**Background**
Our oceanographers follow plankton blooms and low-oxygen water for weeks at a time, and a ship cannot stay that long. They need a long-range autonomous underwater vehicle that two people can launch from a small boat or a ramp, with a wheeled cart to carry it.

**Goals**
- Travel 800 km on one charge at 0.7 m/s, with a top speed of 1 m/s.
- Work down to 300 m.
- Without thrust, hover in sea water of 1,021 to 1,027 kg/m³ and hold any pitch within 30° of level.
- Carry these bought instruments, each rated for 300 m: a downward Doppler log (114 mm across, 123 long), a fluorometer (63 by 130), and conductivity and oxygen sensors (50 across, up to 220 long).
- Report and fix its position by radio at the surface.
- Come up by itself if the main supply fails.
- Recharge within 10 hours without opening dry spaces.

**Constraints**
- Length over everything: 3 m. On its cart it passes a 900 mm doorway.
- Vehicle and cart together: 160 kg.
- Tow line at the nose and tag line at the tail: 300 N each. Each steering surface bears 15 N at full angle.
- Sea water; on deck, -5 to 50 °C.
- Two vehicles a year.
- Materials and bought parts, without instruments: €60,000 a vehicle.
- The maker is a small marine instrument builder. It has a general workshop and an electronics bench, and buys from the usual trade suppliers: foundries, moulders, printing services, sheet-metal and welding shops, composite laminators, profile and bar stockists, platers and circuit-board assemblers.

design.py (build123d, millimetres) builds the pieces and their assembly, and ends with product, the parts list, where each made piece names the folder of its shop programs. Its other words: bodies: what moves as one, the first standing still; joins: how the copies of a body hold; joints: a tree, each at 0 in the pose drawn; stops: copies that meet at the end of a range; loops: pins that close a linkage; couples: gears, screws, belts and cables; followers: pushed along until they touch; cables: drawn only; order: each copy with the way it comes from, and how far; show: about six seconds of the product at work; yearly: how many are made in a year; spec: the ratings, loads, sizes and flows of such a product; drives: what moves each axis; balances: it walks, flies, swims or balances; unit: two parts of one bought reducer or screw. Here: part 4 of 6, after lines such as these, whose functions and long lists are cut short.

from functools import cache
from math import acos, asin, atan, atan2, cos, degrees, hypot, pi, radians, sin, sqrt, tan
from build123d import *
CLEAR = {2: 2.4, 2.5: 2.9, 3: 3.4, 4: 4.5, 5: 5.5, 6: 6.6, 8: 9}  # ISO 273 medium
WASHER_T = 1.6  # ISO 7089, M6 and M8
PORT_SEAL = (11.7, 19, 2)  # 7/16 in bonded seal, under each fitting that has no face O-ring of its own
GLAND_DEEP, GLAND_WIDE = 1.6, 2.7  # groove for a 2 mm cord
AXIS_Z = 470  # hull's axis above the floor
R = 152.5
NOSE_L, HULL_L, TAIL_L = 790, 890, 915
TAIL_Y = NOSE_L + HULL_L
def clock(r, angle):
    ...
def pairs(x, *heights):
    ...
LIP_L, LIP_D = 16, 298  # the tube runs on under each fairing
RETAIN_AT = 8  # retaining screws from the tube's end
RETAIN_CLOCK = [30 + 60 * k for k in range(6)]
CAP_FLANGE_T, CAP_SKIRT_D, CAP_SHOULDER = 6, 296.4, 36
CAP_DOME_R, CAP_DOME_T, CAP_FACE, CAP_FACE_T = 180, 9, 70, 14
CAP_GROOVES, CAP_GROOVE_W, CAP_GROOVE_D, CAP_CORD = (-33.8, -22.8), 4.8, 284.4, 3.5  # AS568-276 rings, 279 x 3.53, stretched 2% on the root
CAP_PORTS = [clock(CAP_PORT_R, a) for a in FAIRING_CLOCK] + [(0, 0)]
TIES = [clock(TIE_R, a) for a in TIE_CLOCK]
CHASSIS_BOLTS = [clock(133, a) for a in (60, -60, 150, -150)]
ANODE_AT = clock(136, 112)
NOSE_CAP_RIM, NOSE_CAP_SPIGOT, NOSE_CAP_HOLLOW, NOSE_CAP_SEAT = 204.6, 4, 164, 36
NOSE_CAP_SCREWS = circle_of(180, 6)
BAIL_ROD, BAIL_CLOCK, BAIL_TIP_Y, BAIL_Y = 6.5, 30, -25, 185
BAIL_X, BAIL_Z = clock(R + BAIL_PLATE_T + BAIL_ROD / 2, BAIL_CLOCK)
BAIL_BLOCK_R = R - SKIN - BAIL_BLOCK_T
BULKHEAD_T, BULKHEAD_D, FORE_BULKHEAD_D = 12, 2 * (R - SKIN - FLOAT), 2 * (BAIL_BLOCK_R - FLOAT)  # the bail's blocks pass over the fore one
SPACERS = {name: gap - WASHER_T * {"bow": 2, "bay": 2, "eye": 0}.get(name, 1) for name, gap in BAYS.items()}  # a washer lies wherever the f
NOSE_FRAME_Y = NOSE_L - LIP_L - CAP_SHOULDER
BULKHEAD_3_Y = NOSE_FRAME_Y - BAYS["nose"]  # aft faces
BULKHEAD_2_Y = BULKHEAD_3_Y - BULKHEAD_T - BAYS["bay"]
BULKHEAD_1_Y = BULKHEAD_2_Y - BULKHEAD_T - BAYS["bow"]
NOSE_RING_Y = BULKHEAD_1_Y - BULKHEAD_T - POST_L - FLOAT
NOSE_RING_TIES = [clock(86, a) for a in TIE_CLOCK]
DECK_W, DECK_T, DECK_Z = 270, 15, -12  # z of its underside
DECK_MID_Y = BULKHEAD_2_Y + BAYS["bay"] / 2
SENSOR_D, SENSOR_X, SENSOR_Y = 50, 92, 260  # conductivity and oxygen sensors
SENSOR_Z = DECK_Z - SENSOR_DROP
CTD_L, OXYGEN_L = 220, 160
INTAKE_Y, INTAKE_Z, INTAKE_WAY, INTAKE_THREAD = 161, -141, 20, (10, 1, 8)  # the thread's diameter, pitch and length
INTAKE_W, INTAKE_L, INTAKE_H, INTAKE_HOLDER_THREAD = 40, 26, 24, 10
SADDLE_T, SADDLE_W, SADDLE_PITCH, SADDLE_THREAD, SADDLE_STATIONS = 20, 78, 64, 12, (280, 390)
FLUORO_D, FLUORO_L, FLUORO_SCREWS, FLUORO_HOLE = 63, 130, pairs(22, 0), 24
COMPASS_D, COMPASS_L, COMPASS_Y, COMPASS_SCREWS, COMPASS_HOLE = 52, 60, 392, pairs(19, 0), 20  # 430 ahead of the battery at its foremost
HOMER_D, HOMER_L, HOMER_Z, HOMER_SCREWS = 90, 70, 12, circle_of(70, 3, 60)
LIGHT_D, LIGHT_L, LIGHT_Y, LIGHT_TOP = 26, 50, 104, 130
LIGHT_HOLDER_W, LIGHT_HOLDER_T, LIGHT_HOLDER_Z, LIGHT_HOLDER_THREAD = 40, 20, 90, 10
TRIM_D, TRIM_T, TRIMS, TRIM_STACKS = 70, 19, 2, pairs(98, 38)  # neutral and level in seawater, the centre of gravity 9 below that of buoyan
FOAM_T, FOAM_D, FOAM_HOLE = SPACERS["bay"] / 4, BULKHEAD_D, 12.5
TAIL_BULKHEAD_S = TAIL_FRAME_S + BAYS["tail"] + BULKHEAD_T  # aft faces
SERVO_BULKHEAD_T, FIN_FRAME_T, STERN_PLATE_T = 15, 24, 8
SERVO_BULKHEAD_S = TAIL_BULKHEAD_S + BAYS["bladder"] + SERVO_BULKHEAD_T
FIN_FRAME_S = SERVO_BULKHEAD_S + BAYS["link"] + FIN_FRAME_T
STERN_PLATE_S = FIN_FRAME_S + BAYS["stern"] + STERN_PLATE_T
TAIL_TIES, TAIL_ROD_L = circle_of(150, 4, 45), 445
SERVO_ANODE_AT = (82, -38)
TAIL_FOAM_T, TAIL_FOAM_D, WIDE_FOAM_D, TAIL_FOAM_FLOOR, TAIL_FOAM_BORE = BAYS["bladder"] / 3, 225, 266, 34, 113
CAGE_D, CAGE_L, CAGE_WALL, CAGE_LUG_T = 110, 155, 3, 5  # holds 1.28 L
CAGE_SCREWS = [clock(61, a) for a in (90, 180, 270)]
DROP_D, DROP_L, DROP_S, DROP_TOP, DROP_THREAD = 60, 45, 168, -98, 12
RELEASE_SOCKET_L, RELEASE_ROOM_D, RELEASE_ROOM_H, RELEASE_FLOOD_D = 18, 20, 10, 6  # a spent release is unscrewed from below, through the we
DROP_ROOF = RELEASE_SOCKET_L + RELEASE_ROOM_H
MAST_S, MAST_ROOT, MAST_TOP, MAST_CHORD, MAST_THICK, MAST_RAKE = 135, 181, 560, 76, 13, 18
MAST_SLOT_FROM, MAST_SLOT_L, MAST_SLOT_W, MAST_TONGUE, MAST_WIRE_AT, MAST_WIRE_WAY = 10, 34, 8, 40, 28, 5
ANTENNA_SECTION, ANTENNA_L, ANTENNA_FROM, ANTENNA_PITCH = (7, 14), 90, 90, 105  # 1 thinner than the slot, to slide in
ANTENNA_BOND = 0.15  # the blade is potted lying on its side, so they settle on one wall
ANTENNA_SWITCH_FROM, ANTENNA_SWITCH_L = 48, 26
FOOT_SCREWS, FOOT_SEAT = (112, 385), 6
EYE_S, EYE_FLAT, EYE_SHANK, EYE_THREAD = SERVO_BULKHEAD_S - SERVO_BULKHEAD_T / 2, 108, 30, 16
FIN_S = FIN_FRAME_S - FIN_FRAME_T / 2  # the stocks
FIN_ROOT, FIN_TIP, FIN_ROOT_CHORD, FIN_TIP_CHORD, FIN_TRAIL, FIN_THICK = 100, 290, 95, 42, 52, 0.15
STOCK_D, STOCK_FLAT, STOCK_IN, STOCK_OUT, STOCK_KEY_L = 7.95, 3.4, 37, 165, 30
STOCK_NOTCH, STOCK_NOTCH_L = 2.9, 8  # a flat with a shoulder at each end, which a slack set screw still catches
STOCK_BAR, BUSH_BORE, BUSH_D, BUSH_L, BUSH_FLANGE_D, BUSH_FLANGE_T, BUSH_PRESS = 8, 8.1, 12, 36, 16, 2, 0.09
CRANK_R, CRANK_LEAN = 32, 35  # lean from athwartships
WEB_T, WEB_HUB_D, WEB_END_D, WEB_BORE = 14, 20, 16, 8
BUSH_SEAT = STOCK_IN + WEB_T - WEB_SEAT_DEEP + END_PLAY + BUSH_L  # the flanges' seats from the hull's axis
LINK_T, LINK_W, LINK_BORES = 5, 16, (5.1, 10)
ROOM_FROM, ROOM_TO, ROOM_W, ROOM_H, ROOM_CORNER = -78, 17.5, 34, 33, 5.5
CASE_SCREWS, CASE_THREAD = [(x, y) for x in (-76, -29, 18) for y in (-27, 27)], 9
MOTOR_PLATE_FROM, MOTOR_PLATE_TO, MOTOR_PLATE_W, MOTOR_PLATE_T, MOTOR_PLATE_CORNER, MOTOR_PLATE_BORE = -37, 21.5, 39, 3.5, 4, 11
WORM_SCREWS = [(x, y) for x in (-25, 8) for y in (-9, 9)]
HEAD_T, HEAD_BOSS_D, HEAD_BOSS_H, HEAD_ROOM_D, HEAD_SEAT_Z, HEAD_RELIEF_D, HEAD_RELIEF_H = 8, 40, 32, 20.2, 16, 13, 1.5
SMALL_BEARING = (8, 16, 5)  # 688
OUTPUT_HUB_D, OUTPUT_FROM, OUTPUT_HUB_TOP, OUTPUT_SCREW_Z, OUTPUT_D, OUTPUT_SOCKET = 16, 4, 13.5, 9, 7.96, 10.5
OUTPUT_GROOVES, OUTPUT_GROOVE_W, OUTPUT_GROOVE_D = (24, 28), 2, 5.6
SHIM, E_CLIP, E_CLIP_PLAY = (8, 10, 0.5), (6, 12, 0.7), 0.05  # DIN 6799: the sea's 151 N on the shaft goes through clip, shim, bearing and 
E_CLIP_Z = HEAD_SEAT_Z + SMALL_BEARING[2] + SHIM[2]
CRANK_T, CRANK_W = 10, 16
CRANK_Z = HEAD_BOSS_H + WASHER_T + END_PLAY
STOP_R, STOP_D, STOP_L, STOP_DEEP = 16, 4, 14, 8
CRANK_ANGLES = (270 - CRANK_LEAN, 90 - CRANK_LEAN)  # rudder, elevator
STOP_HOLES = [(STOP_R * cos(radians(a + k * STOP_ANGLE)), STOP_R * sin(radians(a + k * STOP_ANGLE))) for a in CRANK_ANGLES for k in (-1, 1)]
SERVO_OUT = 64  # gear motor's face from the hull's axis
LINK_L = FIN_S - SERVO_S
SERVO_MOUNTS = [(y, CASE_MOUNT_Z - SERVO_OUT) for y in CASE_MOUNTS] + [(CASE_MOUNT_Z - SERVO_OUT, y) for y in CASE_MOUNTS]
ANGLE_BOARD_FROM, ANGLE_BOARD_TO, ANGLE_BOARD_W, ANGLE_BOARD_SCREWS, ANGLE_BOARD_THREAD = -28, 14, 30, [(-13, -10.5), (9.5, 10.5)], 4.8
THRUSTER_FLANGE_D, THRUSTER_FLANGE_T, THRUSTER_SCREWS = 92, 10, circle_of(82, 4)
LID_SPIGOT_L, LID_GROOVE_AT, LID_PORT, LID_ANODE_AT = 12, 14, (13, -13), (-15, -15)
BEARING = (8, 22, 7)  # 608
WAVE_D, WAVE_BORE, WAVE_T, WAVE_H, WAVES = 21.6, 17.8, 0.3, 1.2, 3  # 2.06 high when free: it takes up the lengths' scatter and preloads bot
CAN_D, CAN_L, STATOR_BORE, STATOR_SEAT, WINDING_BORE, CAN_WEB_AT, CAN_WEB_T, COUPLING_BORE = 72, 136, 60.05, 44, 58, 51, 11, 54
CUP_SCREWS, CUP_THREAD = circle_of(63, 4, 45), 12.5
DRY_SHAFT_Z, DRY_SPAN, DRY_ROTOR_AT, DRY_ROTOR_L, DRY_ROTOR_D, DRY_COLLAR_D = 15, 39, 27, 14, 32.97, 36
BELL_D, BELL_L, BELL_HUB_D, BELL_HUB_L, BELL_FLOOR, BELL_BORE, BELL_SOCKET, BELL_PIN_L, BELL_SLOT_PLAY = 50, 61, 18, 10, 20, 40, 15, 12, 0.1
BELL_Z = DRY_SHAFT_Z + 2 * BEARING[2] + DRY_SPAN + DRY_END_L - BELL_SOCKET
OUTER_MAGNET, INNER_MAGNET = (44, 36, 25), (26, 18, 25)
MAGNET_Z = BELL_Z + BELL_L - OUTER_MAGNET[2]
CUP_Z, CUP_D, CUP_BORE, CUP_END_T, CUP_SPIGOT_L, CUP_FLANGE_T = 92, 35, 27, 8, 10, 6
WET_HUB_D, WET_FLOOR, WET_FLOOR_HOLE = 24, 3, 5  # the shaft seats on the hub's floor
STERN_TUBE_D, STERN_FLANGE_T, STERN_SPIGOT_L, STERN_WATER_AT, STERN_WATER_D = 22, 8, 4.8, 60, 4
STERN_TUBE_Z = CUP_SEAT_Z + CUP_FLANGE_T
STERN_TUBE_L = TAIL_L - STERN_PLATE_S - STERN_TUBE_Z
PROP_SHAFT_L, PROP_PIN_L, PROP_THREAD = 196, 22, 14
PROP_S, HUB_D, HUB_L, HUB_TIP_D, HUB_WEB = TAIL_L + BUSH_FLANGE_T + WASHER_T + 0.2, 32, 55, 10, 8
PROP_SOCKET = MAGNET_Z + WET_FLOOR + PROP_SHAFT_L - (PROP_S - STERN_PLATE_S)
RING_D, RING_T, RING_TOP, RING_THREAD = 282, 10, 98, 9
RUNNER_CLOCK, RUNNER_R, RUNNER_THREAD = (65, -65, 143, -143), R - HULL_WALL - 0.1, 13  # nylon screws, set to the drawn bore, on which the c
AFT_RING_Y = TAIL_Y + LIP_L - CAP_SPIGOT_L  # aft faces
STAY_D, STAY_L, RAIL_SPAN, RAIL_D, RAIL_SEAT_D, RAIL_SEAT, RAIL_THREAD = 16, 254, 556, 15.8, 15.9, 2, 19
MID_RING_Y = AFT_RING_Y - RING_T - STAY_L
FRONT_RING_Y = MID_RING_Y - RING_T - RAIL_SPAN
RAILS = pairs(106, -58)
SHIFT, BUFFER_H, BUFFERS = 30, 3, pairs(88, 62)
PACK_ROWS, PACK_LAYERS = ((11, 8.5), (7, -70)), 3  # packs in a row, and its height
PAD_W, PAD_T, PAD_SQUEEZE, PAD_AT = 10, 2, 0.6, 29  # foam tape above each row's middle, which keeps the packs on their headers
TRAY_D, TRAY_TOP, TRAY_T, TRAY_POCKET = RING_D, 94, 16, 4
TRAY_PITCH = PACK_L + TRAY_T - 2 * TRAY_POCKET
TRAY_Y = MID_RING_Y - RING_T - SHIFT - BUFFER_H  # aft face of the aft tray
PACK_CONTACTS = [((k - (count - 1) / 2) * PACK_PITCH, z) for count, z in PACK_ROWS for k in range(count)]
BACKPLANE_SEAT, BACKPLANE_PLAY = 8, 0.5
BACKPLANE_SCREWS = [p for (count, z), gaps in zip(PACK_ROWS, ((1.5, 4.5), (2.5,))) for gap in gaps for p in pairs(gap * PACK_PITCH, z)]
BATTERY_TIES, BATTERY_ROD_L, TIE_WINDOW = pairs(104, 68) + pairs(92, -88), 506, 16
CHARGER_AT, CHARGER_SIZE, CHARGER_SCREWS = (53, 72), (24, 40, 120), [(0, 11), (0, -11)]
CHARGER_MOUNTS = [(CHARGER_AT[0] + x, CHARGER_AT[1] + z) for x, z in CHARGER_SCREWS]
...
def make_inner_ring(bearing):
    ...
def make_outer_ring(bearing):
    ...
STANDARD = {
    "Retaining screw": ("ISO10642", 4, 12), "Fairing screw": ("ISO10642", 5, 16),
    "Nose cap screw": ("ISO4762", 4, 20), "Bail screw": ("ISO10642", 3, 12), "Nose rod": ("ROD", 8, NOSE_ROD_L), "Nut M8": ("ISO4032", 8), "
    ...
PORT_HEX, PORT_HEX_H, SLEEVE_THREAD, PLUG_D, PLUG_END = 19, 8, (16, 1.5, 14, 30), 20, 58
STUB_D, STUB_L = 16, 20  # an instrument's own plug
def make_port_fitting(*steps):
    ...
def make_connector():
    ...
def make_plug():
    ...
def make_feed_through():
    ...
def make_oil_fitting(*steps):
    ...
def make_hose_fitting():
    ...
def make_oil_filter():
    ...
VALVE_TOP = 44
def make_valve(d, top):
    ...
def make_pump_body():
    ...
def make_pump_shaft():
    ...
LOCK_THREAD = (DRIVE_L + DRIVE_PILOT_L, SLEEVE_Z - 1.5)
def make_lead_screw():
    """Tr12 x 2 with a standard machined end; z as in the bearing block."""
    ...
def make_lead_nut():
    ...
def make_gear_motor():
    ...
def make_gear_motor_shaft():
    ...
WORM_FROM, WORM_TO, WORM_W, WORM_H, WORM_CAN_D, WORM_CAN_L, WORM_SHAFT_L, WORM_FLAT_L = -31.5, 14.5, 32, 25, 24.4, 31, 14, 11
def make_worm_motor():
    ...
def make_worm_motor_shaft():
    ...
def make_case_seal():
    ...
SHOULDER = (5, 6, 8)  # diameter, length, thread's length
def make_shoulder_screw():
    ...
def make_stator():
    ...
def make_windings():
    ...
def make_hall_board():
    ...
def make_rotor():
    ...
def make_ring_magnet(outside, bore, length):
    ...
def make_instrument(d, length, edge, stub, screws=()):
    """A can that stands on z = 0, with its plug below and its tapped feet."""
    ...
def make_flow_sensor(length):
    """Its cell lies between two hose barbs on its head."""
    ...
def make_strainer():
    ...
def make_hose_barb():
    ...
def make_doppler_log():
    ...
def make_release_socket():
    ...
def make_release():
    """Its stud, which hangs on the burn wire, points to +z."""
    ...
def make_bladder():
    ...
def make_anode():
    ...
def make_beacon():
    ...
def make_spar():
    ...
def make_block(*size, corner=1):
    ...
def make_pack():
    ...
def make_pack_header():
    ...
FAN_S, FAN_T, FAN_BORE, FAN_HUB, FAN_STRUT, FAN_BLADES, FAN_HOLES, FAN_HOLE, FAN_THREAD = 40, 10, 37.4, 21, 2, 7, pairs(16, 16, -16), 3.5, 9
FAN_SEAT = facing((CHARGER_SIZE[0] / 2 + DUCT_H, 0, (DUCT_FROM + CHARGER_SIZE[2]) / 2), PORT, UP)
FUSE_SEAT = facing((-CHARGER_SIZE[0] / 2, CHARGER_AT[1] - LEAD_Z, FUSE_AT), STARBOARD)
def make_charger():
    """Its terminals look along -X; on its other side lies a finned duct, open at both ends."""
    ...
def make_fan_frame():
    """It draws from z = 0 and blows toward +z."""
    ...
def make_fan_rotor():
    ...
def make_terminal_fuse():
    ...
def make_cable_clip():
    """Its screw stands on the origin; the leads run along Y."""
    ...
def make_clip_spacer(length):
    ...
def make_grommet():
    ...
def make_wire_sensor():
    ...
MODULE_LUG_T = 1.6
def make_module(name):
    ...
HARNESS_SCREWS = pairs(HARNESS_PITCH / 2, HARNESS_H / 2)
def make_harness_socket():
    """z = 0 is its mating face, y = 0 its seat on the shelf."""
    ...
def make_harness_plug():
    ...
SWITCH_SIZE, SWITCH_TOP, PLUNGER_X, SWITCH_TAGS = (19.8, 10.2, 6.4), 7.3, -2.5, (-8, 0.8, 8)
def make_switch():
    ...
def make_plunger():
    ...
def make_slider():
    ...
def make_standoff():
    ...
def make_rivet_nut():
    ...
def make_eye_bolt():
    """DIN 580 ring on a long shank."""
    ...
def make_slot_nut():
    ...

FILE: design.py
AXLE_Z = WHEEL_D / 2 - CASTOR_H
AXLE = facing((-CASTOR_TRAIL, 0, AXLE_Z), AFT)


@cache
def make_castor_plate():
    with BuildPart() as plate:
        with BuildSketch():
            RectangleRounded(*CASTOR_PLATE[:2], 10)
            holes(CASTOR_BOLTS, CLEAR[8])
        extrude(amount=-CASTOR_PLATE[2])
        Cylinder(0.45 * RACE_D, CASTOR_PLATE[2] + RACE_H / 2, align=SINKING)
        Cylinder(7, CASTOR_PLATE[2] + RACE_H + FORK_T + 0.2, align=SINKING)
        with Locations((0, 0, -CASTOR_PLATE[2] - RACE_H - FORK_T - 0.2)):  # king pin's head
            Cone(7, 10, 3.5, align=SINKING)
    return plate.part


@cache
def make_castor_fork():
    top, wide = -CASTOR_PLATE[2] - RACE_H, CASTOR_HUB + 2 * FORK_T
    with BuildPart() as fork:
        with BuildSketch(Plane.XZ):
            Polygon((RACE_D / 2, top), (-RACE_D / 2 - 10, top), (-CASTOR_TRAIL - 16, AXLE_Z), (-CASTOR_TRAIL - 6, AXLE_Z - 15), (-CASTOR_TRAIL + 13, AXLE_Z - 12), (RACE_D / 2, top - 16), align=None)
        extrude(amount=wide / 2, both=True)
        fillet(fork.faces().sort_by(Axis.Z)[-1].edges().filter_by(Axis.X), 2 * FORK_T)
        with Locations((0, 0, top - FORK_T)):
            Box(2 * WHEEL_D, CASTOR_HUB, WHEEL_D, align=SINKING, mode=Mode.SUBTRACT)
        with Locations((0, 0, top)):
            Cylinder(RACE_D / 2, RACE_H / 2, align=RISING)
            drilled(14.2, FORK_T, RACE_H)
        with Locations(AXLE):
            Cylinder(CASTOR_AXLE / 2, wide + 22)
        for side in (1, -1):
            extrude(hexagon(19, side * wide / 2).moved(AXLE), side * 8)
        with Locations(Pos(-CASTOR_TRAIL, -wide / 2 - 8, AXLE_Z + 12) * Rot(0, -20, 0)):  # brake rocker
            Box(56, 24, 3, align=(Align.CENTER, Align.MAX, Align.CENTER))
            Box(40, 3, 22, align=(Align.CENTER, Align.MAX, Align.MAX))
    return fork.part


@cache
def make_castor_rim():
    half = [(CASTOR_AXLE / 2 + 0.1, CASTOR_HUB / 2 - 0.2), (16, CASTOR_HUB / 2 - 0.2), (16, 4), (RIM_D / 2 - 6, 4), (RIM_D / 2 - 2, WHEEL_W / 2 - 8), (RIM_D / 2, WHEEL_W / 2 - 8)]
    with BuildPart() as rim:
        revolve(half_section(*[(r, -z) for r, z in half], *half[::-1]), Axis.Z)
    return rim.part


@cache
def make_castor_tyre():
    with BuildPart() as tyre:
        with BuildSketch(Plane.XZ) as section:
            with Locations((RIM_D / 2, 0)):
                Rectangle((WHEEL_D - RIM_D) / 2, WHEEL_W, align=(Align.MIN, Align.CENTER))
            fillet(section.vertices().group_by(Axis.X)[-1], 28)
            fillet(section.vertices().group_by(Axis.X)[0], 8)
            with Locations(*[(WHEEL_D / 2, z) for z in (-14, -5, 5, 14)]):  # ribbed tread
                Rectangle(6, 2, mode=Mode.SUBTRACT)
        revolve(axis=Axis.Z)
    return tyre.part


STRAP_FOOT, STRAP_SCREW_X = (FRAME_X - PROFILE + 8, FRAME_Z + PROFILE), FRAME_X - PROFILE / 2
STRAP_LEAVES = degrees(atan2(*STRAP_FOOT) - acos(R / hypot(*STRAP_FOOT)))  # clock angle at which it leaves the hull
BUCKLE = Rot(0, 0, STRAP_LEAVES) * Pos(-200, R + STRAP_T / 2)


@cache
def make_strap():
    inner, outer = clock(R, STRAP_LEAVES), clock(R + STRAP_T, STRAP_LEAVES)
    heel = (STRAP_FOOT[0] + STRAP_T * tan(radians(STRAP_LEAVES / 2)), STRAP_FOOT[1] + STRAP_T)
    with BuildPart() as strap:
        with BuildSketch():
            with BuildLine():
                RadiusArc((0, R), inner, R)
                Polyline(inner, STRAP_FOOT, (FRAME_X - 8, STRAP_FOOT[1]), (FRAME_X - 8, heel[1]), heel, outer)
                RadiusArc(outer, (0, R + STRAP_T), -R - STRAP_T)
                mirror(about=Plane.YZ)
            make_face()
        extrude(amount=STRAP_W / 2, both=True)
        with Locations(*[facing((x, heel[1], 0), AFT) for x, _ in pairs(STRAP_SCREW_X, 0)]):
            drilled(CLEAR[6], STRAP_T)
    return strap.part


@cache
def make_buckle():
    with BuildPart() as buckle:
        Box(42, 12, STRAP_W + 10)
        fillet(buckle.edges().filter_by(Axis.Z), 4)
        Box(42, STRAP_T, STRAP_W, mode=Mode.SUBTRACT)
    return buckle.part


# ==== Where everything lies
def level(x, y, z):
    return Pos(x, y, AXIS_Z + z)


def fore(y, x=0, z=0):
    """Z forward, X to port, Y up."""
    return level(x, y, z) * facing((0, 0, 0), FORE, PORT)

def aft(y, x=0, z=0):
    """Z aft, X to starboard, Y up."""
    return level(x, y, z) * facing((0, 0, 0), AFT, STARBOARD)


def lift(z):
    return Pos(0, 0, z)


def turn(angle):
    return Rot(0, 0, angle)


def on(frames, *places):
    return [frame * place for frame in (frames if isinstance(frames, list) else [frames]) for place in places]


def copies(piece, *places):
    return [place * piece for place in places]


def fitted(name, *places):
    return copies(make_standard(*STANDARD[name]), *places)


def under(plate, points):
    """Where washers lie on a plate's aft face."""
    return on(plate, *on_face(points, 0, DOWN))


def over(plate, points, height=BULKHEAD_T):
    return on(plate, *on_face(points, height))


def set_screw(name, hole, reach):
    """In a hole that starts reach away from the flat on which its tip bears."""
    return hole * lift(STANDARD[name][2] - reach)


NOSE, TAIL, TUBE = aft(0), aft(TAIL_Y), aft(NOSE_L - LIP_L)
FRONT_CAP, REAR_CAP = fore(NOSE_L - LIP_L), aft(TAIL_Y + LIP_L)
CAPS = [FRONT_CAP, REAR_CAP]
FRONT_PORTS = dict(zip(("key", "charge", "fluorometer", "salinity", "log", "oxygen", "homing", "vacuum", "light"), on(FRONT_CAP, *on_face(CAP_PORTS, CAP_FACE))))
REAR_PORTS = dict(zip(("depth", "antenna", "elevator", "release", "second relief", "rudder", "thruster", "relief", "oil"), on(REAR_CAP, *on_face(CAP_PORTS, CAP_FACE))))
SEALED_PORTS = {"vacuum": FRONT_PORTS["vacuum"], **{name: REAR_PORTS[name] for name in ("depth", "relief", "second relief", "oil")}}  # the top panel uncovers key, charge and vacuum
FITTINGS = {name: port * lift(PORT_SEAL[2]) for name, port in SEALED_PORTS.items()}
NOSE_LEADS = [FRONT_PORTS[name] for name in ("fluorometer", "salinity", "log", "oxygen", "homing", "light")]
TAIL_LEADS = [REAR_PORTS[name] for name in ("elevator", "release", "rudder", "thruster")]

BULKHEAD_1, BULKHEAD_2, BULKHEAD_3 = fore(BULKHEAD_1_Y), fore(BULKHEAD_2_Y), fore(BULKHEAD_3_Y)
BAIL_SIDES = [NOSE * turn(side * BAIL_CLOCK) for side in (1, -1)]
BAIL_PLATES = on(BAIL_SIDES, Pos(0, R, BAIL_Y))
DECK, LIGHT_HOLDER = level(0, DECK_MID_Y, DECK_Z), level(0, LIGHT_Y, LIGHT_HOLDER_Z)
LOG, FLUOROMETER, COMPASS = (DECK * Pos(*p) * FLIP for p in (LOG_AT, FLUORO_AT, COMPASS_AT))
CTD, OXYGEN = fore(SENSOR_Y + CTD_L, SENSOR_X, SENSOR_Z), fore(SENSOR_Y + OXYGEN_L, -SENSOR_X, SENSOR_Z)
SADDLE_PLACES = [(fore if x > 0 else aft)(y, x, SENSOR_Z) * lift(-SADDLE_T / 2) for x, y in SADDLES]
INTAKE = level(0, INTAKE_Y, INTAKE_Z)
RING_POSTS = on(BULKHEAD_1, *on_face(NOSE_RING_TIES, BULKHEAD_T))
HOMER, LIGHT = fore(BULKHEAD_1_Y - BULKHEAD_T, 0, HOMER_Z), level(0, LIGHT_Y, LIGHT_TOP - LIGHT_L)

TAIL_BULKHEAD, SERVO_BULKHEAD, FIN_FRAME, STERN_PLATE = (fore(TAIL_Y + s) for s in (TAIL_BULKHEAD_S, SERVO_BULKHEAD_S, FIN_FRAME_S, STERN_PLATE_S))
BLADDER, THRUSTER = TAIL * lift(TAIL_BULKHEAD_S), TAIL * lift(STERN_PLATE_S)
DROP_HOLDER, RELEASE = level(0, TAIL_Y + DROP_S, DROP_HOLDER_Z), level(0, TAIL_Y + DROP_S, DROP_TOP + DROP_ROOF)
MAST = facing((0, TAIL_Y + MAST_S, AXIS_Z + MAST_ROOT), UP, AFT)
ANTENNA_SWITCH, *ANTENNAS = on(MAST * facing((MAST_WIRE_AT - 5, 0, 0), MAST_WAY, AFT) * Pos((MAST_SLOT_W - ANTENNA_SECTION[0]) / 2 - ANTENNA_BOND, 0), lift(ANTENNA_SWITCH_FROM), *[lift(ANTENNA_FROM + k * ANTENNA_PITCH) for k in range(3)])
STATOR = THRUSTER * lift(THRUSTER_FLANGE_T + STATOR_SEAT) * FLIP
THRUSTER_BEARINGS = on(THRUSTER, lift(DRY_SHAFT_Z), lift(THRUSTER_FLANGE_T + CAN_WEB_AT))
WET_ROTOR, PROP_SHAFT, PROPELLER = THRUSTER * lift(MAGNET_Z), THRUSTER * lift(MAGNET_Z + WET_FLOOR), TAIL * lift(PROP_S)

STOCK_AXES = [level(0, TAIL_Y + FIN_S, 0) * facing((0, 0, 0), way, AFT) for way in (UP, PORT)]  # rudder, elevator
ACTUATORS = on(STOCK_AXES, Pos(-LINK_L, 0, -SERVO_OUT))
YOKES = [axis * turn(angle) for axis, angle in zip(STOCK_AXES, CRANK_ANGLES)]
CRANKS = [case * turn(angle) * lift(CRANK_Z) for case, angle in zip(ACTUATORS, CRANK_ANGLES)]
OUTPUTS = on(CRANKS, turn(180) * lift(-CRANK_Z))
LINKS = [crank * Pos(CRANK_R, 0, CRANK_T + (SHOULDER[1] - LINK_T) / 2) * turn(-angle) for crank, angle in zip(CRANKS, CRANK_ANGLES)]
FIN_BUSHES = on(STOCK_AXES, lift(BUSH_SEAT) * FLIP, lift(-BUSH_SEAT))
WEBS = on(YOKES, lift(STOCK_IN), lift(-STOCK_IN - WEB_T))
STOCKS = on(YOKES, *on([turn(CRANK_LEAN + 180)], lift(STOCK_IN), FLIP * lift(STOCK_IN)))
ANGLE_BOARDS = on(ACTUATORS, lift(WASHERS[2.5][2] - ROOM_H))
WET_PORTS = [*on(ACTUATORS, CASE_PORT), *on(THRUSTER, *on_face([LID_PORT], 0, DOWN))]  # rudder, elevator, thruster

FRONT_RING, MID_RING, AFT_RING = fore(FRONT_RING_Y), fore(MID_RING_Y), fore(AFT_RING_Y)
TRAYS = [fore(TRAY_Y - k * TRAY_PITCH) for k in range(PACK_LAYERS + 1)]
PACK_SPOTS = [Pos(x, z, TRAY_T - TRAY_POCKET) for x, z in PACK_CONTACTS]
BACKPLANES = on(TRAYS[1:], lift(BACKPLANE_SEAT) * Rot(0, 180, 0))
RUNNERS = on([FRONT_RING, MID_RING], *[spoke(RUNNER_R, RING_T / 2, a) for a in RUNNER_CLOCK])
BATTERY_ENDS = [*on(TRAYS[0], *on_face(BATTERY_TIES, 0, DOWN)), *on(TRAYS[-1], *on_face(BATTERY_TIES, TRAY_T))]
CHARGERS = on(TRAYS[1:], Pos(*CHARGER_AT) * FLIP)
FANS, FUSES = on(CHARGERS, FAN_SEAT), on(CHARGERS, FUSE_SEAT)
SHIFTER, PUMP = aft(MID_RING_Y, 0, SCREW_Z), fore(AFT_RING_Y - RING_T - MANIFOLD_T, 0, PUMP_Z)
DRIVES = [SHIFTER, PUMP]
GEAR_MOTORS = on(DRIVES, lift(DRIVE_L + LANTERN_L) * FLIP)
SHIFTER_BEARINGS = on(SHIFTER, lift(-DRIVE_PILOT_L), lift(DRIVE_L + DRIVE_PILOT_L - BEARING[2]))
SWITCHES = [FRONT_RING * facing((*SWITCH_AT, SWITCH_INSET), AFT, PORT), MID_RING * facing((*SWITCH_AT, RING_T - SWITCH_INSET), AFT, STARBOARD)]
WIRE_SENSORS = [aft(MID_RING_Y, 0, WIRE_SENSOR_Z), aft(AFT_RING_Y, 0, TANK_Z - WIRE_EXIT)]
TANK = fore(AFT_RING_Y - RING_T, 0, TANK_Z)
WIRE_ANCHORS = [TRAYS[0] * Pos(*WIRE_AT, TRAY_POCKET) * FLIP, TANK * lift(OIL_STOP) * PISTON_ANCHOR]
TANK_PORT, OIL_PORTS = TANK * lift(TANK_DEPTH + TANK_FLOOR), on(PUMP, *GALLERY_PORTS)
VALVES = on(PUMP, *on_face(pairs(VALVE_X, 0)))  # return, relief
SHELF, HARNESS = level(0, SHELF_MID_Y, RING_TOP), fore(FRONT_RING_Y - RING_T, 0, RING_TOP + SHELF_T)
CLIP_POSTS = [TRAYS[1] * Pos(*TRAY_CLIP_AT) * FLIP * turn(-90), SHELF * Pos(*SHELF_CLIP_AT, SHELF_T) * turn(-90)]
CLIPS = [post * lift(high) for post, high in zip(CLIP_POSTS, (TRAY_CLIP_LIFT, SHELF_CLIP_LIFT))]
BOARD_PLACES = {name: [SHELF * shelf_spot(*spot) * lift(SHELF_T + BOARD_LIFT) for spot in spots] for name, spots in BOARDS.items()}
MODULE_PLACES = {name: SHELF * shelf_spot(side, y) * lift(SHELF_T) for name, (side, y, *_) in MODULES.items()}
PROBES = [aft(FRONT_RING_Y, 0, PROBE_INSET - RING_D / 2), TANK * Pos(0, PROBE_INSET - TANK_FLANGE_D / 2, TANK_FLANGE_T)]

CRADLES = [fore(CART_Y), aft(CART_Y + CART_L)]
CRADLE_FACES = on(CRADLES, lift(CRADLE_T))
LINER = aft(CART_MID_Y) * turn(180) * Pos(0, R)
CORNERS = [level(x * FRAME_X, CART_MID_Y + y * CART_L / 2, FRAME_Z) * facing((0, 0, 0), DOWN, across) for x, y, across in ((1, -1, STARBOARD), (-1, -1, AFT), (1, 1, FORE), (-1, 1, PORT))]
BRACES = on(CORNERS, facing((*GUSSET_SCREWS[-1], -PROFILE / 2), (1, -1, 0), (1, 1, 0)))
CASTORS = on(CORNERS, Pos(CASTOR_AT, CASTOR_AT, GUSSET_T) * FLIP)
FORKS = [Pos(castor.position) * turn(angle) for castor, angle in zip(CASTORS, CASTOR_TURNS)]
GUSSET_NUTS = [Pos(x, y, -SLOT_LIP) * turn(angle) for (x, y), angle in zip(GUSSET_SCREWS, (90, 90, 0, -45))]
STRAP_ANCHORS = [level(x, STRAP_Y, z) * turn(90) for x, z in pairs(STRAP_SCREW_X, STRAP_FOOT[1])]

if __name__ == "__main__":
    assembly = Compound(children=[
        # pressure hull
        TUBE * make_hull_tube(),  # Hull tube-1
        *copies(make_end_cap(), *CAPS),  # End cap
        *copies(make_hull_seal(), *on(CAPS, *[lift(z + CAP_GROOVE_W / 2) for z in CAP_GROOVES])),  # Hull O-ring
        *fitted("Retaining screw", *on(CAPS, *[spoke(LIP_D / 2, -RETAIN_AT, a) for a in RETAIN_CLOCK])),  # Retaining screw
        *copies(make_connector(), *NOSE_LEADS, *TAIL_LEADS, *WET_PORTS),  # Bulkhead connector
        *copies(make_plug(), *NOSE_LEADS, *TAIL_LEADS, *WET_PORTS),  # Cable plug
        REAR_PORTS["antenna"] * make_connector(),  # Coaxial connector-1
        REAR_PORTS["antenna"] * make_plug(),  # Coaxial plug-1
        FRONT_PORTS["key"] * make_connector(),  # Key switch-1
        FRONT_PORTS["key"] * make_plug(),  # Power key-1
        FRONT_PORTS["charge"] * make_connector(),  # Charging connector-1
        FRONT_PORTS["charge"] * make_plug(),  # Dummy plug-1
        FITTINGS["depth"] * make_port_fitting((PORT_HEX, 38)),  # Depth gauge-1
        FITTINGS["vacuum"] * make_port_fitting((14, 16)),  # Vacuum port-1
        *copies(make_port_fitting((PORT_HEX, 33)), FITTINGS["relief"], FITTINGS["second relief"]),  # Hull relief valve
        FITTINGS["oil"] * make_feed_through(),  # Oil feed-through-1
        *copies(make_ring(*PORT_SEAL), *SEALED_PORTS.values()),  # Port seal
        *copies(make_anode(), *on(CAPS, Pos(*ANODE_AT, CAP_SHOULDER)), *on(SERVO_BULKHEAD, *on_face([SERVO_ANODE_AT], 0, DOWN)), *on(ACTUATORS, CASE_ANODE), THRUSTER * LID_ANODE),  # Anode
        # nose
        NOSE * make_nose_barrel(),  # Nose barrel-1
        NOSE * make_nose_cap(),  # Nose cap-1
        NOSE * make_top_panel(),  # Top panel-1
        *fitted("Fairing screw", *on(NOSE, *NOSE_SCREWS), *on(TAIL, *TAIL_SCREWS)),  # Fairing screw
        *fitted("Nose cap screw", *on(NOSE, *on_face(NOSE_CAP_SCREWS, NOSE_CAP_SEAT, DOWN))),  # Nose cap screw
        level(0, BAIL_Y, BAIL_Z) * make_bail(),  # Bail-1
        *copies(make_bail_plate(), *BAIL_PLATES),  # Bail plate
        *fitted("Bail screw", *on(BAIL_PLATES, *BAIL_PLATE_HOLES)),  # Bail screw
        *copies(make_bail_block(), *on(BAIL_SIDES, Pos(0, BAIL_BLOCK_R, BAIL_Y))),  # Bail block
        *fitted("Nose rod", *on(BULKHEAD_1, *on_face(TIES, BULKHEAD_T + 10))),  # Nose rod
        *copies(make_spacer("nose"), *on(fore(NOSE_FRAME_Y), *on_face(TIES))),  # Nose spacer
        *copies(make_spacer("bay"), *over(BULKHEAD_3, TIES, BULKHEAD_T + WASHER_T)),  # Bay spacer
        *copies(make_spacer("bow"), *over(BULKHEAD_2, TIES, BULKHEAD_T + WASHER_T)),  # Bow spacer
        *copies(make_frame_sleeve(), *over([BULKHEAD_3, BULKHEAD_2, BULKHEAD_1, TAIL_BULKHEAD], TIES, 0)),  # Frame sleeve
        *copies(make_ring_post(), *RING_POSTS),  # Ring post
        *copies(make_nose_bulkhead(), BULKHEAD_3, BULKHEAD_2),  # Nose bulkhead
        BULKHEAD_1 * make_fore_bulkhead(),  # Fore bulkhead-1
        fore(NOSE_RING_Y) * make_nose_ring(),  # Nose ring-1
        *fitted("Nose ring screw", *on(BULKHEAD_1, *on_face(NOSE_RING_TIES, -WASHER_T, DOWN))),  # Nose ring screw
        *fitted("Washer M8", *over(BULKHEAD_1, TIES), *under(TAIL_BULKHEAD, TIES), *over([TAIL_BULKHEAD, BULKHEAD_3, BULKHEAD_2], TIES), *under([BULKHEAD_3, BULKHEAD_2, BULKHEAD_1], TIES)),  # Washer M8
        *fitted("Nut M8", *on(BULKHEAD_1, *on_face(TIES, BULKHEAD_T + WASHER_T))),  # Nut M8
        DECK * make_sensor_deck(),  # Sensor deck-1
        *fitted("Deck screw", *[DECK * hole * lift(BULKHEAD_T) for hole in DECK_END_HOLES]),  # Deck screw
        LOG * make_doppler_log(),  # Doppler log-1
        FLUOROMETER * make_instrument(FLUORO_D, FLUORO_L, 2, DECK_T, tuple(FLUORO_SCREWS)),  # Fluorometer-1
        COMPASS * make_instrument(COMPASS_D, COMPASS_L, 2, DECK_T, tuple(COMPASS_SCREWS)),  # Compass-1
        CTD * make_flow_sensor(CTD_L),  # Salinity sensor-1
        OXYGEN * make_flow_sensor(OXYGEN_L),  # Oxygen sensor-1
        INTAKE * make_intake_holder(),  # Intake holder-1
        *fitted("Intake screw", *[INTAKE * hole * lift(BULKHEAD_T) for hole in INTAKE_HOLES]),  # Intake screw
        INTAKE * FLIP * make_strainer(),  # Intake strainer-1
        INTAKE * lift(INTAKE_H) * make_hose_barb(),  # Hose barb-1
        *copies(make_saddle(), *SADDLE_PLACES),  # Saddle
        *fitted("Saddle screw", *on(SADDLE_PLACES, SADDLE_CLAMP)),  # Saddle screw
        *fitted("Sensor screw", *on(DECK, *on_face(DECK_HOLES, DECK_T))),  # Sensor screw
        HOMER * make_instrument(HOMER_D, HOMER_L, 25, STUB_L, tuple(HOMER_SCREWS)),  # Homing transducer-1
        *fitted("Transducer screw", *on(BULKHEAD_1, *on_face(HOMER_MOUNTS, 0, DOWN))),  # Transducer screw
        LIGHT * make_instrument(LIGHT_D, LIGHT_L, 6, 0),  # Daylight sensor-1
        LIGHT_HOLDER * make_light_holder(),  # Light holder-1
        *fitted("Light holder screw", *[LIGHT_HOLDER * hole * lift(BULKHEAD_T) for hole in LIGHT_HOLDER_HOLES]),  # Light holder screw
        *fitted("Light set screw", LIGHT_HOLDER * set_screw("Light set screw", LIGHT_SET_SCREW, (LIGHT_HOLDER_W - LIGHT_D) / 2)),  # Light set screw
        *copies(make_nose_foam(), *on(BULKHEAD_3, *[lift(BULKHEAD_T + WASHER_T + k * FOAM_T) for k in range(4)])),  # Nose foam
        *copies(make_trim_weight(), *[place for k in range(TRIMS) for place in over(BULKHEAD_2, TRIM_STACKS, BULKHEAD_T + k * TRIM_T)]),  # Trim weight
        *fitted("Trim screw", *over(BULKHEAD_2, TRIM_STACKS, BULKHEAD_T + TRIMS * TRIM_T)),  # Trim screw
        # tail
        TAIL * make_tail_fairing(),  # Tail fairing-1
        *copies(make_spacer("tail"), *over(TAIL_BULKHEAD, TIES, BULKHEAD_T + WASHER_T)),  # Tail spacer
        *fitted("Tail frame screw", *on(TAIL_BULKHEAD, *on_face(TIES, -WASHER_T, DOWN))),  # Tail frame screw
        TAIL_BULKHEAD * make_tail_bulkhead(),  # Tail bulkhead-1
        SERVO_BULKHEAD * make_servo_bulkhead(),  # Actuator bulkhead-1
        FIN_FRAME * make_fin_frame(),  # Fin frame-1
        STERN_PLATE * make_stern_plate(),  # Stern plate-1
        *fitted("Tail rod", *on(STERN_PLATE, *on_face(TAIL_TIES, TAIL_ROD_L))),  # Tail rod
        *copies(make_spacer("stern"), *on(STERN_PLATE, *on_face(TAIL_TIES, STERN_PLATE_T))),  # Stern spacer
        *copies(make_spacer("link"), *over(FIN_FRAME, TAIL_TIES, FIN_FRAME_T + WASHER_T)),  # Link spacer
        *copies(make_spacer("bladder"), *on(SERVO_BULKHEAD, *on_face(TAIL_TIES, SERVO_BULKHEAD_T))),  # Bladder spacer
        *copies(make_tail_sleeve(), *over(TAIL_BULKHEAD, TAIL_TIES, 0)),  # Tail sleeve
        *copies(make_fin_frame_sleeve(), *over(FIN_FRAME, TAIL_TIES, 0)),  # Fin frame sleeve
        *fitted("Washer M6", *over(TAIL_BULKHEAD, TAIL_TIES), *BATTERY_ENDS, *under([TAIL_BULKHEAD, FIN_FRAME], TAIL_TIES), *over(FIN_FRAME, TAIL_TIES, FIN_FRAME_T), *under(BULKHEAD_1, NOSE_RING_TIES)),  # Washer M6
        *fitted("Nut M6", *on(TAIL_BULKHEAD, *on_face(TAIL_TIES, BULKHEAD_T + WASHER_T)), *on(BATTERY_ENDS, lift(WASHER_T))),  # Nut M6
        *copies(make_tail_foam(), *on(SERVO_BULKHEAD, *[lift(SERVO_BULKHEAD_T + k * TAIL_FOAM_T) for k in range(2)])),  # Tail foam
        SERVO_BULKHEAD * lift(SERVO_BULKHEAD_T + 2 * TAIL_FOAM_T) * make_wide_foam(),  # Wide foam-1
        BLADDER * make_bladder(),  # Bladder-1
        *fitted("Bladder nut", TAIL_BULKHEAD * lift(BULKHEAD_T)),  # Bladder nut
        BLADDER * make_bladder_cage(),  # Bladder cage-1
        *fitted("Cage screw", *on(BLADDER, *on_face(CAGE_SCREWS, CAGE_LUG_T))),  # Cage screw
        DROP_HOLDER * make_drop_holder(),  # Drop holder-1
        *fitted("Drop holder screw", *[DROP_HOLDER * hole * lift(BULKHEAD_T) for hole in DROP_HOLDER_HOLES]),  # Drop holder screw
        RELEASE * make_release_socket(),  # Release socket-1
        RELEASE * lift(-RELEASE_SOCKET_L) * FLIP * make_release(),  # Burn-wire release-1
        RELEASE * lift(-DROP_ROOF - DROP_L) * make_drop_weight(),  # Drop weight-1
        # mast
        MAST * make_mast(),  # Mast-1
        MAST * make_mast_foot(),  # Mast foot-1
        MAST * SPAR_SEAT * make_spar(),  # Mast spar-1
        *copies(make_block(*ANTENNA_SECTION, ANTENNA_L), *ANTENNAS),  # Antenna
        ANTENNA_SWITCH * make_block(*ANTENNA_SECTION, ANTENNA_SWITCH_L),  # Antenna switch-1
        *copies(make_rivet_nut(), *[TAIL * on_tail(s) for s in FOOT_SCREWS]),  # Rivet nut
        *fitted("Foot screw", *[TAIL * on_tail(s) * lift(FOOT_SEAT) for s in FOOT_SCREWS]),  # Foot screw
        TAIL * BEACON_SEAT * make_beacon(),  # Beacon-1
        SERVO_BULKHEAD * EYE_HOLE * make_spacer("eye"),  # Eye spacer-1
        level(0, TAIL_Y + EYE_S, EYE_FLAT + SPACERS["eye"]) * turn(90) * make_eye_bolt(),  # Tag-line eye-1
        # rudder, then elevator
        *copies(make_fin(), *on(STOCK_AXES, lift(FIN_ROOT), FLIP * lift(FIN_ROOT))),  # Fin
        *copies(make_stock(), *STOCKS),  # Stock
        *copies(make_bush(), *FIN_BUSHES, *on(THRUSTER, lift(STERN_TUBE_Z - STERN_SPIGOT_L), lift(STERN_TUBE_Z + STERN_TUBE_L) * FLIP)),  # Bush
        *copies(make_web(), *WEBS),  # Web
        *fitted("Web set screw", *on(WEBS, set_screw("Web set screw", WEB_SET_SCREW, WEB_HUB_D / 2 - STOCK_NOTCH))),  # Web set screw
        *copies(make_crank_pin(), *on(YOKES, Pos(CRANK_R, 0))),  # Crank pin
        *copies(make_link(), *LINKS),  # Link
        *copies(make_crank(), *CRANKS),  # Crank
        *copies(make_shoulder_screw(), *on(CRANKS, Pos(CRANK_R, 0, CRANK_T))),  # Shoulder screw
        *fitted("Crank set screw", *on(CRANKS, set_screw("Crank set screw", CRANK_SET_SCREW, CRANK_W / 2 - STOCK_FLAT))),  # Crank set screw
        *fitted("Thrust washer", *on(ACTUATORS, lift(HEAD_BOSS_H)), TAIL * lift(TAIL_L + BUSH_FLANGE_T)),  # Thrust washer
        *copies(make_servo_case(), *ACTUATORS),  # Actuator case
        *copies(make_servo_head(), *ACTUATORS),  # Actuator head
        *copies(make_case_seal(), *ACTUATORS),  # Case O-ring
        *fitted("Case screw", *on(ACTUATORS, *on_face(CASE_SCREWS, HEAD_T))),  # Case screw
        *fitted("Actuator screw", *on(SERVO_BULKHEAD, *on_face(SERVO_MOUNTS, 0, DOWN))),  # Actuator screw
        *copies(make_motor_plate(), *ACTUATORS),  # Motor plate
        *copies(make_worm_motor(), *ACTUATORS),  # Worm gear motor
        *copies(make_worm_motor_shaft(), *OUTPUTS),  # Worm gear motor shaft
        *fitted("Worm motor screw", *on(ACTUATORS, *on_face(WORM_SCREWS, MOTOR_PLATE_T))),  # Worm motor screw
        *copies(make_output_shaft(), *OUTPUTS),  # Output shaft

        *fitted("Output set screw", *on(OUTPUTS, set_screw("Output set screw", OUTPUT_SET_SCREW, OUTPUT_HUB_D / 2 - GEAR_FLAT))),  # Output set screw
        *fitted("Shaft O-ring", *on(ACTUATORS, *[lift(z + OUTPUT_GROOVE_W / 2) for z in OUTPUT_GROOVES])),  # Shaft O-ring
        *copies(make_inner_ring(SMALL_BEARING), *on(ACTUATORS, lift(HEAD_SEAT_Z))),  # Bearing 688 inner ring
        *copies(make_outer_ring(SMALL_BEARING), *on(ACTUATORS, lift(HEAD_SEAT_Z))),  # Bearing 688 outer ring
        *copies(make_bearing_retainer(), *on(OUTPUTS, lift(MOTOR_PLATE_T))),  # Bearing retainer
        *copies(make_ring(*SHIM), *on(OUTPUTS, lift(E_CLIP_Z - SHIM[2]))),  # Shim ring
        *copies(make_e_clip(), *on(OUTPUTS, lift(E_CLIP_Z))),  # E-clip
        *fitted("Stop pin", *[ACTUATORS[k // 2] * Pos(*p, HEAD_BOSS_H - STOP_DEEP) for k, p in enumerate(STOP_HOLES)]),  # Stop pin
        *fitted("Angle magnet", *on(ACTUATORS, lift(-WORM_H) * FLIP)),  # Angle magnet
        *copies(make_angle_board(), *ANGLE_BOARDS),  # Angle board
        *fitted("Angle board washer", *on(ACTUATORS, *on_face(ANGLE_BOARD_SCREWS, -ROOM_H))),  # Angle board washer
        *fitted("Angle board screw", *on(ANGLE_BOARDS, *on_face(ANGLE_BOARD_SCREWS, BOARD_T))),  # Angle board screw
        # thruster
        THRUSTER * make_thruster_lid(),  # Thruster lid-1
        THRUSTER * lift(THRUSTER_FLANGE_T) * make_thruster_can(),  # Thruster can-1
        *fitted("Lid O-ring", THRUSTER * lift(LID_GROOVE_AT + GLAND_WIDE / 2)),  # Lid O-ring
        *fitted("Thruster screw", *on(STERN_PLATE, *on_face(THRUSTER_SCREWS, STERN_PLATE_T)), *on(THRUSTER, *on_face(CUP_SCREWS, STERN_TUBE_Z + STERN_FLANGE_T))),  # Thruster screw
        STATOR * make_stator(),  # Thruster stator-1
        STATOR * make_windings(),  # Thruster windings-1
        STATOR * make_hall_board(),  # Thruster Hall board-1
        THRUSTER * lift(DRY_SHAFT_Z + DRY_ROTOR_AT) * make_rotor(),  # Thruster rotor-1
        THRUSTER * lift(DRY_SHAFT_Z) * make_dry_shaft(),  # Dry shaft-1
        *copies(make_inner_ring(BEARING), *THRUSTER_BEARINGS, *SHIFTER_BEARINGS),  # Bearing 608 inner ring
        *copies(make_outer_ring(BEARING), *THRUSTER_BEARINGS, *SHIFTER_BEARINGS),  # Bearing 608 outer ring
        THRUSTER * lift(DRY_SHAFT_Z - WAVE_H) * make_wave_washer(),  # Wave washer-1
        THRUSTER * lift(BELL_Z) * make_magnet_bell(),  # Magnet bell-1
        *fitted("Bell pin", THRUSTER * lift(DRY_SHAFT_Z) * BELL_PIN * lift(-BELL_PIN_L / 2)),  # Bell pin
        *fitted("Bell screw", THRUSTER * lift(BELL_Z + BELL_FLOOR)),  # Bell screw
        WET_ROTOR * make_ring_magnet(*OUTER_MAGNET),  # Outer magnet-1
        WET_ROTOR * make_ring_magnet(*INNER_MAGNET),  # Inner magnet-1
        THRUSTER * lift(CUP_Z) * make_barrier_cup(),  # Barrier cup-1
        *fitted("Cup O-ring", THRUSTER * lift(CUP_Z + CUP_GROOVE_AT + GLAND_WIDE / 2)),  # Cup O-ring
        WET_ROTOR * make_wet_hub(),  # Wet hub-1
        *fitted("Wet set screw", WET_ROTOR * set_screw("Wet set screw", WET_SET_SCREW, WET_HUB_D / 2 - STOCK_FLAT)),  # Wet set screw
        PROP_SHAFT * make_propeller_shaft(),  # Propeller shaft-1
        THRUSTER * lift(STERN_TUBE_Z) * make_stern_tube(),  # Stern tube-1
        PROPELLER * make_propeller(),  # Propeller-1
        *fitted("Propeller pin", PROP_SHAFT * PROP_PIN * lift(-PROP_PIN_L / 2)),  # Propeller pin
        *fitted("Propeller screw", PROPELLER * lift(PROP_SOCKET + HUB_WEB)),  # Propeller screw
        # chassis and battery
        FRONT_RING * make_front_ring(),  # Front ring-1
        MID_RING * make_mid_ring(),  # Mid ring-1
        AFT_RING * make_aft_ring(),  # Aft ring-1
        *fitted("Ring runner", *RUNNERS),  # Ring runner
        *fitted("Chassis screw", *on(AFT_RING, *on_face(CHASSIS_BOLTS, RING_T))),  # Chassis screw
        *copies(make_stay(), *on(AFT_RING, *on_face(RAILS, RING_T))),  # Stay
        *copies(make_rail(), *on(MID_RING, *on_face(RAILS, RING_T - RAIL_SEAT))),  # Rail
        *fitted("Rail stud", *on(MID_RING, *on_face(RAILS, (STANDARD["Rail stud"][2] + RING_T - RAIL_SEAT) / 2))),  # Rail stud
        *fitted("Rail screw", *on(AFT_RING, *on_face(RAILS, 0, DOWN)), *on(FRONT_RING, *on_face(RAILS, RING_T))),  # Rail screw
        *fitted("Buffer", *on(FRONT_RING, *on_face(BUFFERS)), *on(MID_RING, *on_face(BUFFERS, RING_T, DOWN))),  # Buffer
        *copies(make_switch(), *SWITCHES),  # Limit switch
        *copies(make_plunger(), *SWITCHES),  # Limit switch plunger
        *fitted("Switch screw", *on(SWITCHES, *on_face(pairs(SWITCH_PITCH / 2, 0), SWITCH_SIZE[2]))),  # Switch screw
        *copies(make_battery_tray(), *TRAYS),  # Battery tray
        *copies(make_pack(), *on(TRAYS[:-1], *PACK_SPOTS)),  # Battery pack
        *copies(make_block(PADS[0][1], PAD_W, PAD_T), *on(TRAYS[:-1], Pos(*PADS[0][0], TRAY_T - PAD_SEAT))),  # Long pad
        *copies(make_block(PADS[1][1], PAD_W, PAD_T), *on(TRAYS[:-1], Pos(*PADS[1][0], TRAY_T - PAD_SEAT))),  # Short pad
        *copies(make_tray_spacer(), *over(TRAYS[:-1], BATTERY_TIES, TRAY_T)),  # Tray spacer
        *copies(make_backplane(), *BACKPLANES),  # Backplane
        *copies(make_pack_header(), *on(BACKPLANES, *on_face(PACK_CONTACTS, BOARD_T))),  # Pack header
        *fitted("Backplane screw", *on(BACKPLANES, *on_face(BACKPLANE_SCREWS, BOARD_T))),  # Backplane screw
        *fitted("Battery rod", *on(TRAYS[0], *on_face(BATTERY_TIES, (BATTERY_ROD_L + PACK_LAYERS * TRAY_PITCH + TRAY_T) / 2))),  # Battery rod
        *copies(make_slider(), *on(TRAYS[0], *on_face(RAILS, 0, DOWN)), *over(TRAYS[1:], RAILS, TRAY_T)),  # Slider
        *copies(make_charger(), *CHARGERS),  # Charger
        *fitted("Charger screw", *on(TRAYS[1:], *on_face(CHARGER_MOUNTS, TRAY_T))),  # Charger screw
        *copies(make_fan_frame(), *FANS),  # Fan frame
        *copies(make_fan_rotor(), *FANS),  # Fan rotor
        *fitted("Fan screw", *over(FANS, FAN_HOLES, FAN_T)),  # Fan screw
        *copies(make_terminal_fuse(), *FUSES),  # Battery fuse
        *copies(make_cable_clip(), *CLIPS),  # Cable clip
        CLIP_POSTS[0] * make_clip_spacer(TRAY_CLIP_LIFT),  # Tray clip spacer-1
        CLIP_POSTS[1] * make_clip_spacer(SHELF_CLIP_LIFT),  # Shelf clip spacer-1
        *fitted("Tray clip screw", CLIPS[0] * lift(2 * CLIP_T)),  # Tray clip screw
        *fitted("Shelf clip screw", CLIPS[1] * lift(2 * CLIP_T)),  # Shelf clip screw
        TRAYS[0] * Pos(0, SCREW_Z, TRAY_T) * make_lead_nut(),  # Lead nut-1
        *fitted("Lead nut screw", *on(TRAYS[0], *on_face(NUT_MOUNTS, TRAY_T + NUT_FLANGE_T))),  # Lead nut screw
        SHIFTER * make_lead_screw(),  # Lead screw-1
        SHIFTER * make_bearing_block(),  # Bearing block-1
        SHIFTER_BEARINGS[0] * lift(BEARING[2]) * make_bearing_sleeve(),  # Bearing sleeve-1
        *fitted("Lock nut", SHIFTER * lift(LOCK_THREAD[0])),  # Lock nut
        # drives of the shifter, then the pump
        *copies(make_lantern(), *on(DRIVES, lift(DRIVE_L))),  # Lantern
        *fitted("Drive screw", *on(DRIVES, *on_face(DRIVE_SCREWS, DRIVE_L + LANTERN_FLANGE_T))),  # Drive screw
        *copies(make_coupling(), *on(DRIVES, lift(SLEEVE_Z))),  # Coupling
        *fitted("Coupling set screw", *on(DRIVES, *[lift(SLEEVE_Z) * set_screw("Coupling set screw", hole, SLEEVE_D / 2 - GEAR_FLAT) for hole in SLEEVE_HOLES])),  # Coupling set screw
        GEAR_MOTORS[0] * make_gear_motor(),  # Shifter motor-1
        GEAR_MOTORS[0] * make_gear_motor_shaft(),  # Shifter motor shaft-1
        GEAR_MOTORS[1] * make_gear_motor(),  # Pump motor-1
        GEAR_MOTORS[1] * make_gear_motor_shaft(),  # Pump motor shaft-1
        *fitted("Gear motor screw", *on(GEAR_MOTORS, *on_face(GEAR_SCREWS, LANTERN_END_T))),  # Gear motor screw
        *copies(make_wire_sensor(), *WIRE_SENSORS),  # Draw-wire sensor
        *fitted("Wire sensor screw", *on(WIRE_SENSORS, *on_face(WIRE_SENSOR_SCREWS, -RING_T, DOWN))),  # Wire sensor screw
        *fitted("Wire anchor", *WIRE_ANCHORS),  # Wire anchor
        # buoyancy engine
        TANK * make_reservoir(),  # Reservoir-1
        *fitted("Reservoir screw", *on(TANK, *on_face(TANK_SCREWS, TANK_FLANGE_T))),  # Reservoir screw
        TANK * lift(OIL_STOP) * make_piston(),  # Piston-1
        *fitted("Piston O-ring", TANK * lift(OIL_STOP + PISTON_GROOVE_AT + GLAND_WIDE / 2)),  # Piston O-ring
        PUMP * make_manifold(),  # Manifold-1
        *fitted("Manifold screw", *on(AFT_RING, *on_face(MANIFOLD_MOUNTS, 0, DOWN))),  # Manifold screw
        PUMP * make_pump_body(),  # Pump-1
        PUMP * make_pump_shaft(),  # Pump shaft-1
        VALVES[0] * make_valve(24, VALVE_TOP),  # Return valve-1
        VALVES[1] * make_valve(15, 30),  # Oil relief valve-1
        *fitted("Pump O-ring", PUMP * lift(-PUMP_GLANDS[0])),  # Pump O-ring
        *fitted("Pump nose O-ring", PUMP * lift(-PUMP_GLANDS[1])),  # Pump nose O-ring
        *fitted("Valve O-ring", *on(VALVES, lift(-VALVE_SEAL_DEEP / 2))),  # Valve O-ring
        *fitted("Valve nose O-ring", *on(VALVES, lift(-VALVE_GLANDS[1]))),  # Valve nose O-ring
        *copies(make_hose_fitting(), OIL_PORTS[0], TANK_PORT),  # Hose fitting
        *copies(make_oil_fitting(), *OIL_PORTS[1:3]),  # Gallery plug
        OIL_PORTS[3] * make_oil_filter(),  # Oil filter-1
        # electronics
        SHELF * make_shelf(),  # Shelf-1
        *fitted("Shelf screw", *on(SHELF, *on_face(SHELF_SCREWS, SHELF_T))),  # Shelf screw
        level(*GROMMET_AT, RING_TOP) * make_grommet(),  # Grommet-1
        *copies(make_standoff(), *on(SHELF * lift(SHELF_T), *BOARD_POSTS)),  # Standoff
        *copies(make_board(), *BOARD_PLACES["Load board"]),  # Load board
        *copies(make_board(), *BOARD_PLACES["Power board"]),  # Power board
        *copies(make_board(), *BOARD_PLACES["Motor board"]),  # Motor board
        *copies(make_board(), *BOARD_PLACES["Release board"]),  # Release board
        MODULE_PLACES["Main computer"] * make_module("Main computer"),  # Main computer-1
        *copies(make_block(PROBE_W, PROBE_H, PROBE_T), *PROBES),  # Leak probe
        MODULE_PLACES["Radio modem"] * make_module("Radio modem"),  # Radio modem-1
        MODULE_PLACES["Thruster controller"] * make_module("Thruster controller"),  # Thruster controller-1
        MODULE_PLACES["Release battery"] * make_module("Release battery"),  # Release battery-1
        HARNESS * make_harness_socket(),  # Harness socket-1
        HARNESS * make_harness_plug(),  # Harness plug-1
        *fitted("Harness screw", *on(HARNESS, *on_face(HARNESS_SCREWS, HOOD_FLANGE_T))),  # Harness screw
        *fitted("Board screw", *on(SHELF * lift(SHELF_T + BOARD_LIFT + BOARD_T), *BOARD_POSTS), *on(SHELF * lift(SHELF_T + MODULE_LUG_T), *MODULE_POSTS)),  # Board screw
        # cart
        *copies(make_cart_side(), *[level(x, CART_MID_Y, 0) * facing((0, 0, 0), PORT, AFT) for x in (FRAME_X, -CART_W / 2)]),  # Cart side
        *copies(make_cradle(), *CRADLES),  # Cradle
        *fitted("Side screw", *on(CRADLE_FACES, *on_face(SIDE_SCREWS))),  # Side screw
        *copies(make_cradle_sleeve(), *on(CRADLE_FACES, *on_face(CRADLE_SCREWS))),  # Cradle sleeve
        *fitted("Cradle screw", *on(CRADLE_FACES, *on_face(CRADLE_SCREWS))),  # Cradle screw
        LINER * make_liner(),  # Liner-1
        *fitted("Liner screw", *on(LINER, *LINER_HOLES)),  # Liner screw
        *copies(make_long_rail(), *[aft(CART_MID_Y, x, z) for x, z in pairs(FRAME_X - PROFILE / 2, FRAME_Z + PROFILE / 2)]),  # Long rail
        *copies(make_cross_rail(), *[level(0, CART_MID_Y + end * (CART_L - PROFILE) / 2, FRAME_Z + PROFILE / 2) * Rot(0, 90, 0) for end in (-1, 1)]),  # Cross rail
        *copies(make_brace(), *BRACES),  # Brace
        *copies(make_gusset(), *CORNERS),  # Gusset
        *fitted("Gusset screw", *on(CORNERS, *on_face(GUSSET_SCREWS, GUSSET_T))),  # Gusset screw
        *copies(make_slot_nut(), *on(CORNERS, *GUSSET_NUTS), *on(CRADLE_FACES, *[Pos(x, z, -CRADLE_T - SLOT_LIP) * turn(180 * (x > 0)) for x, z in CRADLE_SCREWS]), *on(STRAP_ANCHORS, lift(-SLOT_LIP))),  # Slot nut
        *copies(make_castor_plate(), *CASTORS),  # Castor plate
        *copies(make_castor_fork(), *FORKS),  # Castor fork
        *copies(make_castor_rim(), *on(FORKS, AXLE)),  # Castor rim
        *copies(make_castor_tyre(), *on(FORKS, AXLE)),  # Castor tyre
        *fitted("Castor bolt", *on(CASTORS, *on_face(CASTOR_BOLTS, -CASTOR_PLATE[2], DOWN))),  # Castor bolt
        fore(STRAP_Y) * make_strap(),  # Strap-1
        aft(STRAP_Y) * BUCKLE * make_buckle(),  # Strap buckle-1
        *fitted("Strap screw", *on(STRAP_ANCHORS, lift(STRAP_T))),  # Strap screw
    ])

# ==== Product
ORANGE, MOULDED_ORANGE, YELLOW, BLACK = "#e8341c paint", "#e8341c plastic", "#e6b414 paint", "black plastic"
ALUMINIUM, STAINLESS, ACETAL = "aluminium 6061-T6", "stainless steel 316", "acetal (POM)"
ANODISED, STEEL = "black anodised aluminium", "stainless steel"

MADE = {  # material, finish
    "Hull tube": (ALUMINIUM, YELLOW), "End cap": (ALUMINIUM, ANODISED), "Top panel": ("PA12", "#303236 paint"),
    "Nose barrel": ("HDPE", MOULDED_ORANGE), "Tail fairing": ("HDPE", MOULDED_ORANGE), "Nose cap": ("PA12", ORANGE),
    "Mast": ("PA12", ORANGE), "Mast foot": ("PA12", ORANGE), "Fin": ("PA12", ORANGE), "Propeller": ("PA12", "black paint"),
    **{f"{name} foam": ("foam", "white foam") for name in ("Nose", "Tail", "Wide")},  # rigid syntactic foam of 0.4 g/cm3, for which the trim is set
    "Stock": ("titanium grade 2", "titanium"), "Propeller shaft": ("titanium grade 2", "titanium"),  # Ti-6Al-4V
    "Bail": (STAINLESS, STEEL),  # cold-drawn
    "Bail plate": (STAINLESS, STEEL), "Bail block": (STAINLESS, STEEL),
    **{f"{name.capitalize()} spacer": (STAINLESS, STEEL) for name in SPACERS},
    "Nose bulkhead": (ACETAL, BLACK), "Fore bulkhead": (ACETAL, BLACK), "Nose ring": (ACETAL, BLACK), "Sensor deck": (ACETAL, BLACK), "Saddle": (ACETAL, "white plastic"),
    "Light holder": (ACETAL, BLACK), "Trim weight": (STAINLESS, STEEL),
    "Tail bulkhead": (ACETAL, BLACK), "Actuator bulkhead": (ALUMINIUM, ANODISED), "Fin frame": (ACETAL, BLACK), "Stern plate": (ALUMINIUM, ANODISED),
    "Bladder cage": ("PA12", "white plastic"), "Drop holder": (ACETAL, "white plastic"), "Drop weight": ("mild steel S235", "zinc steel"),
    "Bush": (ACETAL, "white plastic"), "Web": (STAINLESS, STEEL), "Crank pin": (STAINLESS, STEEL), "Link": (ACETAL, "white plastic"), "Crank": (STAINLESS, STEEL),
    "Actuator case": (ALUMINIUM, ANODISED), "Actuator head": (ALUMINIUM, ANODISED), "Motor plate": (ALUMINIUM, "aluminium"), "Output shaft": (STAINLESS, STEEL),
    "Thruster lid": (ALUMINIUM, ANODISED), "Thruster can": (ALUMINIUM, ANODISED), "Dry shaft": (STAINLESS, STEEL), "Magnet bell": ("stainless steel 430", STEEL),
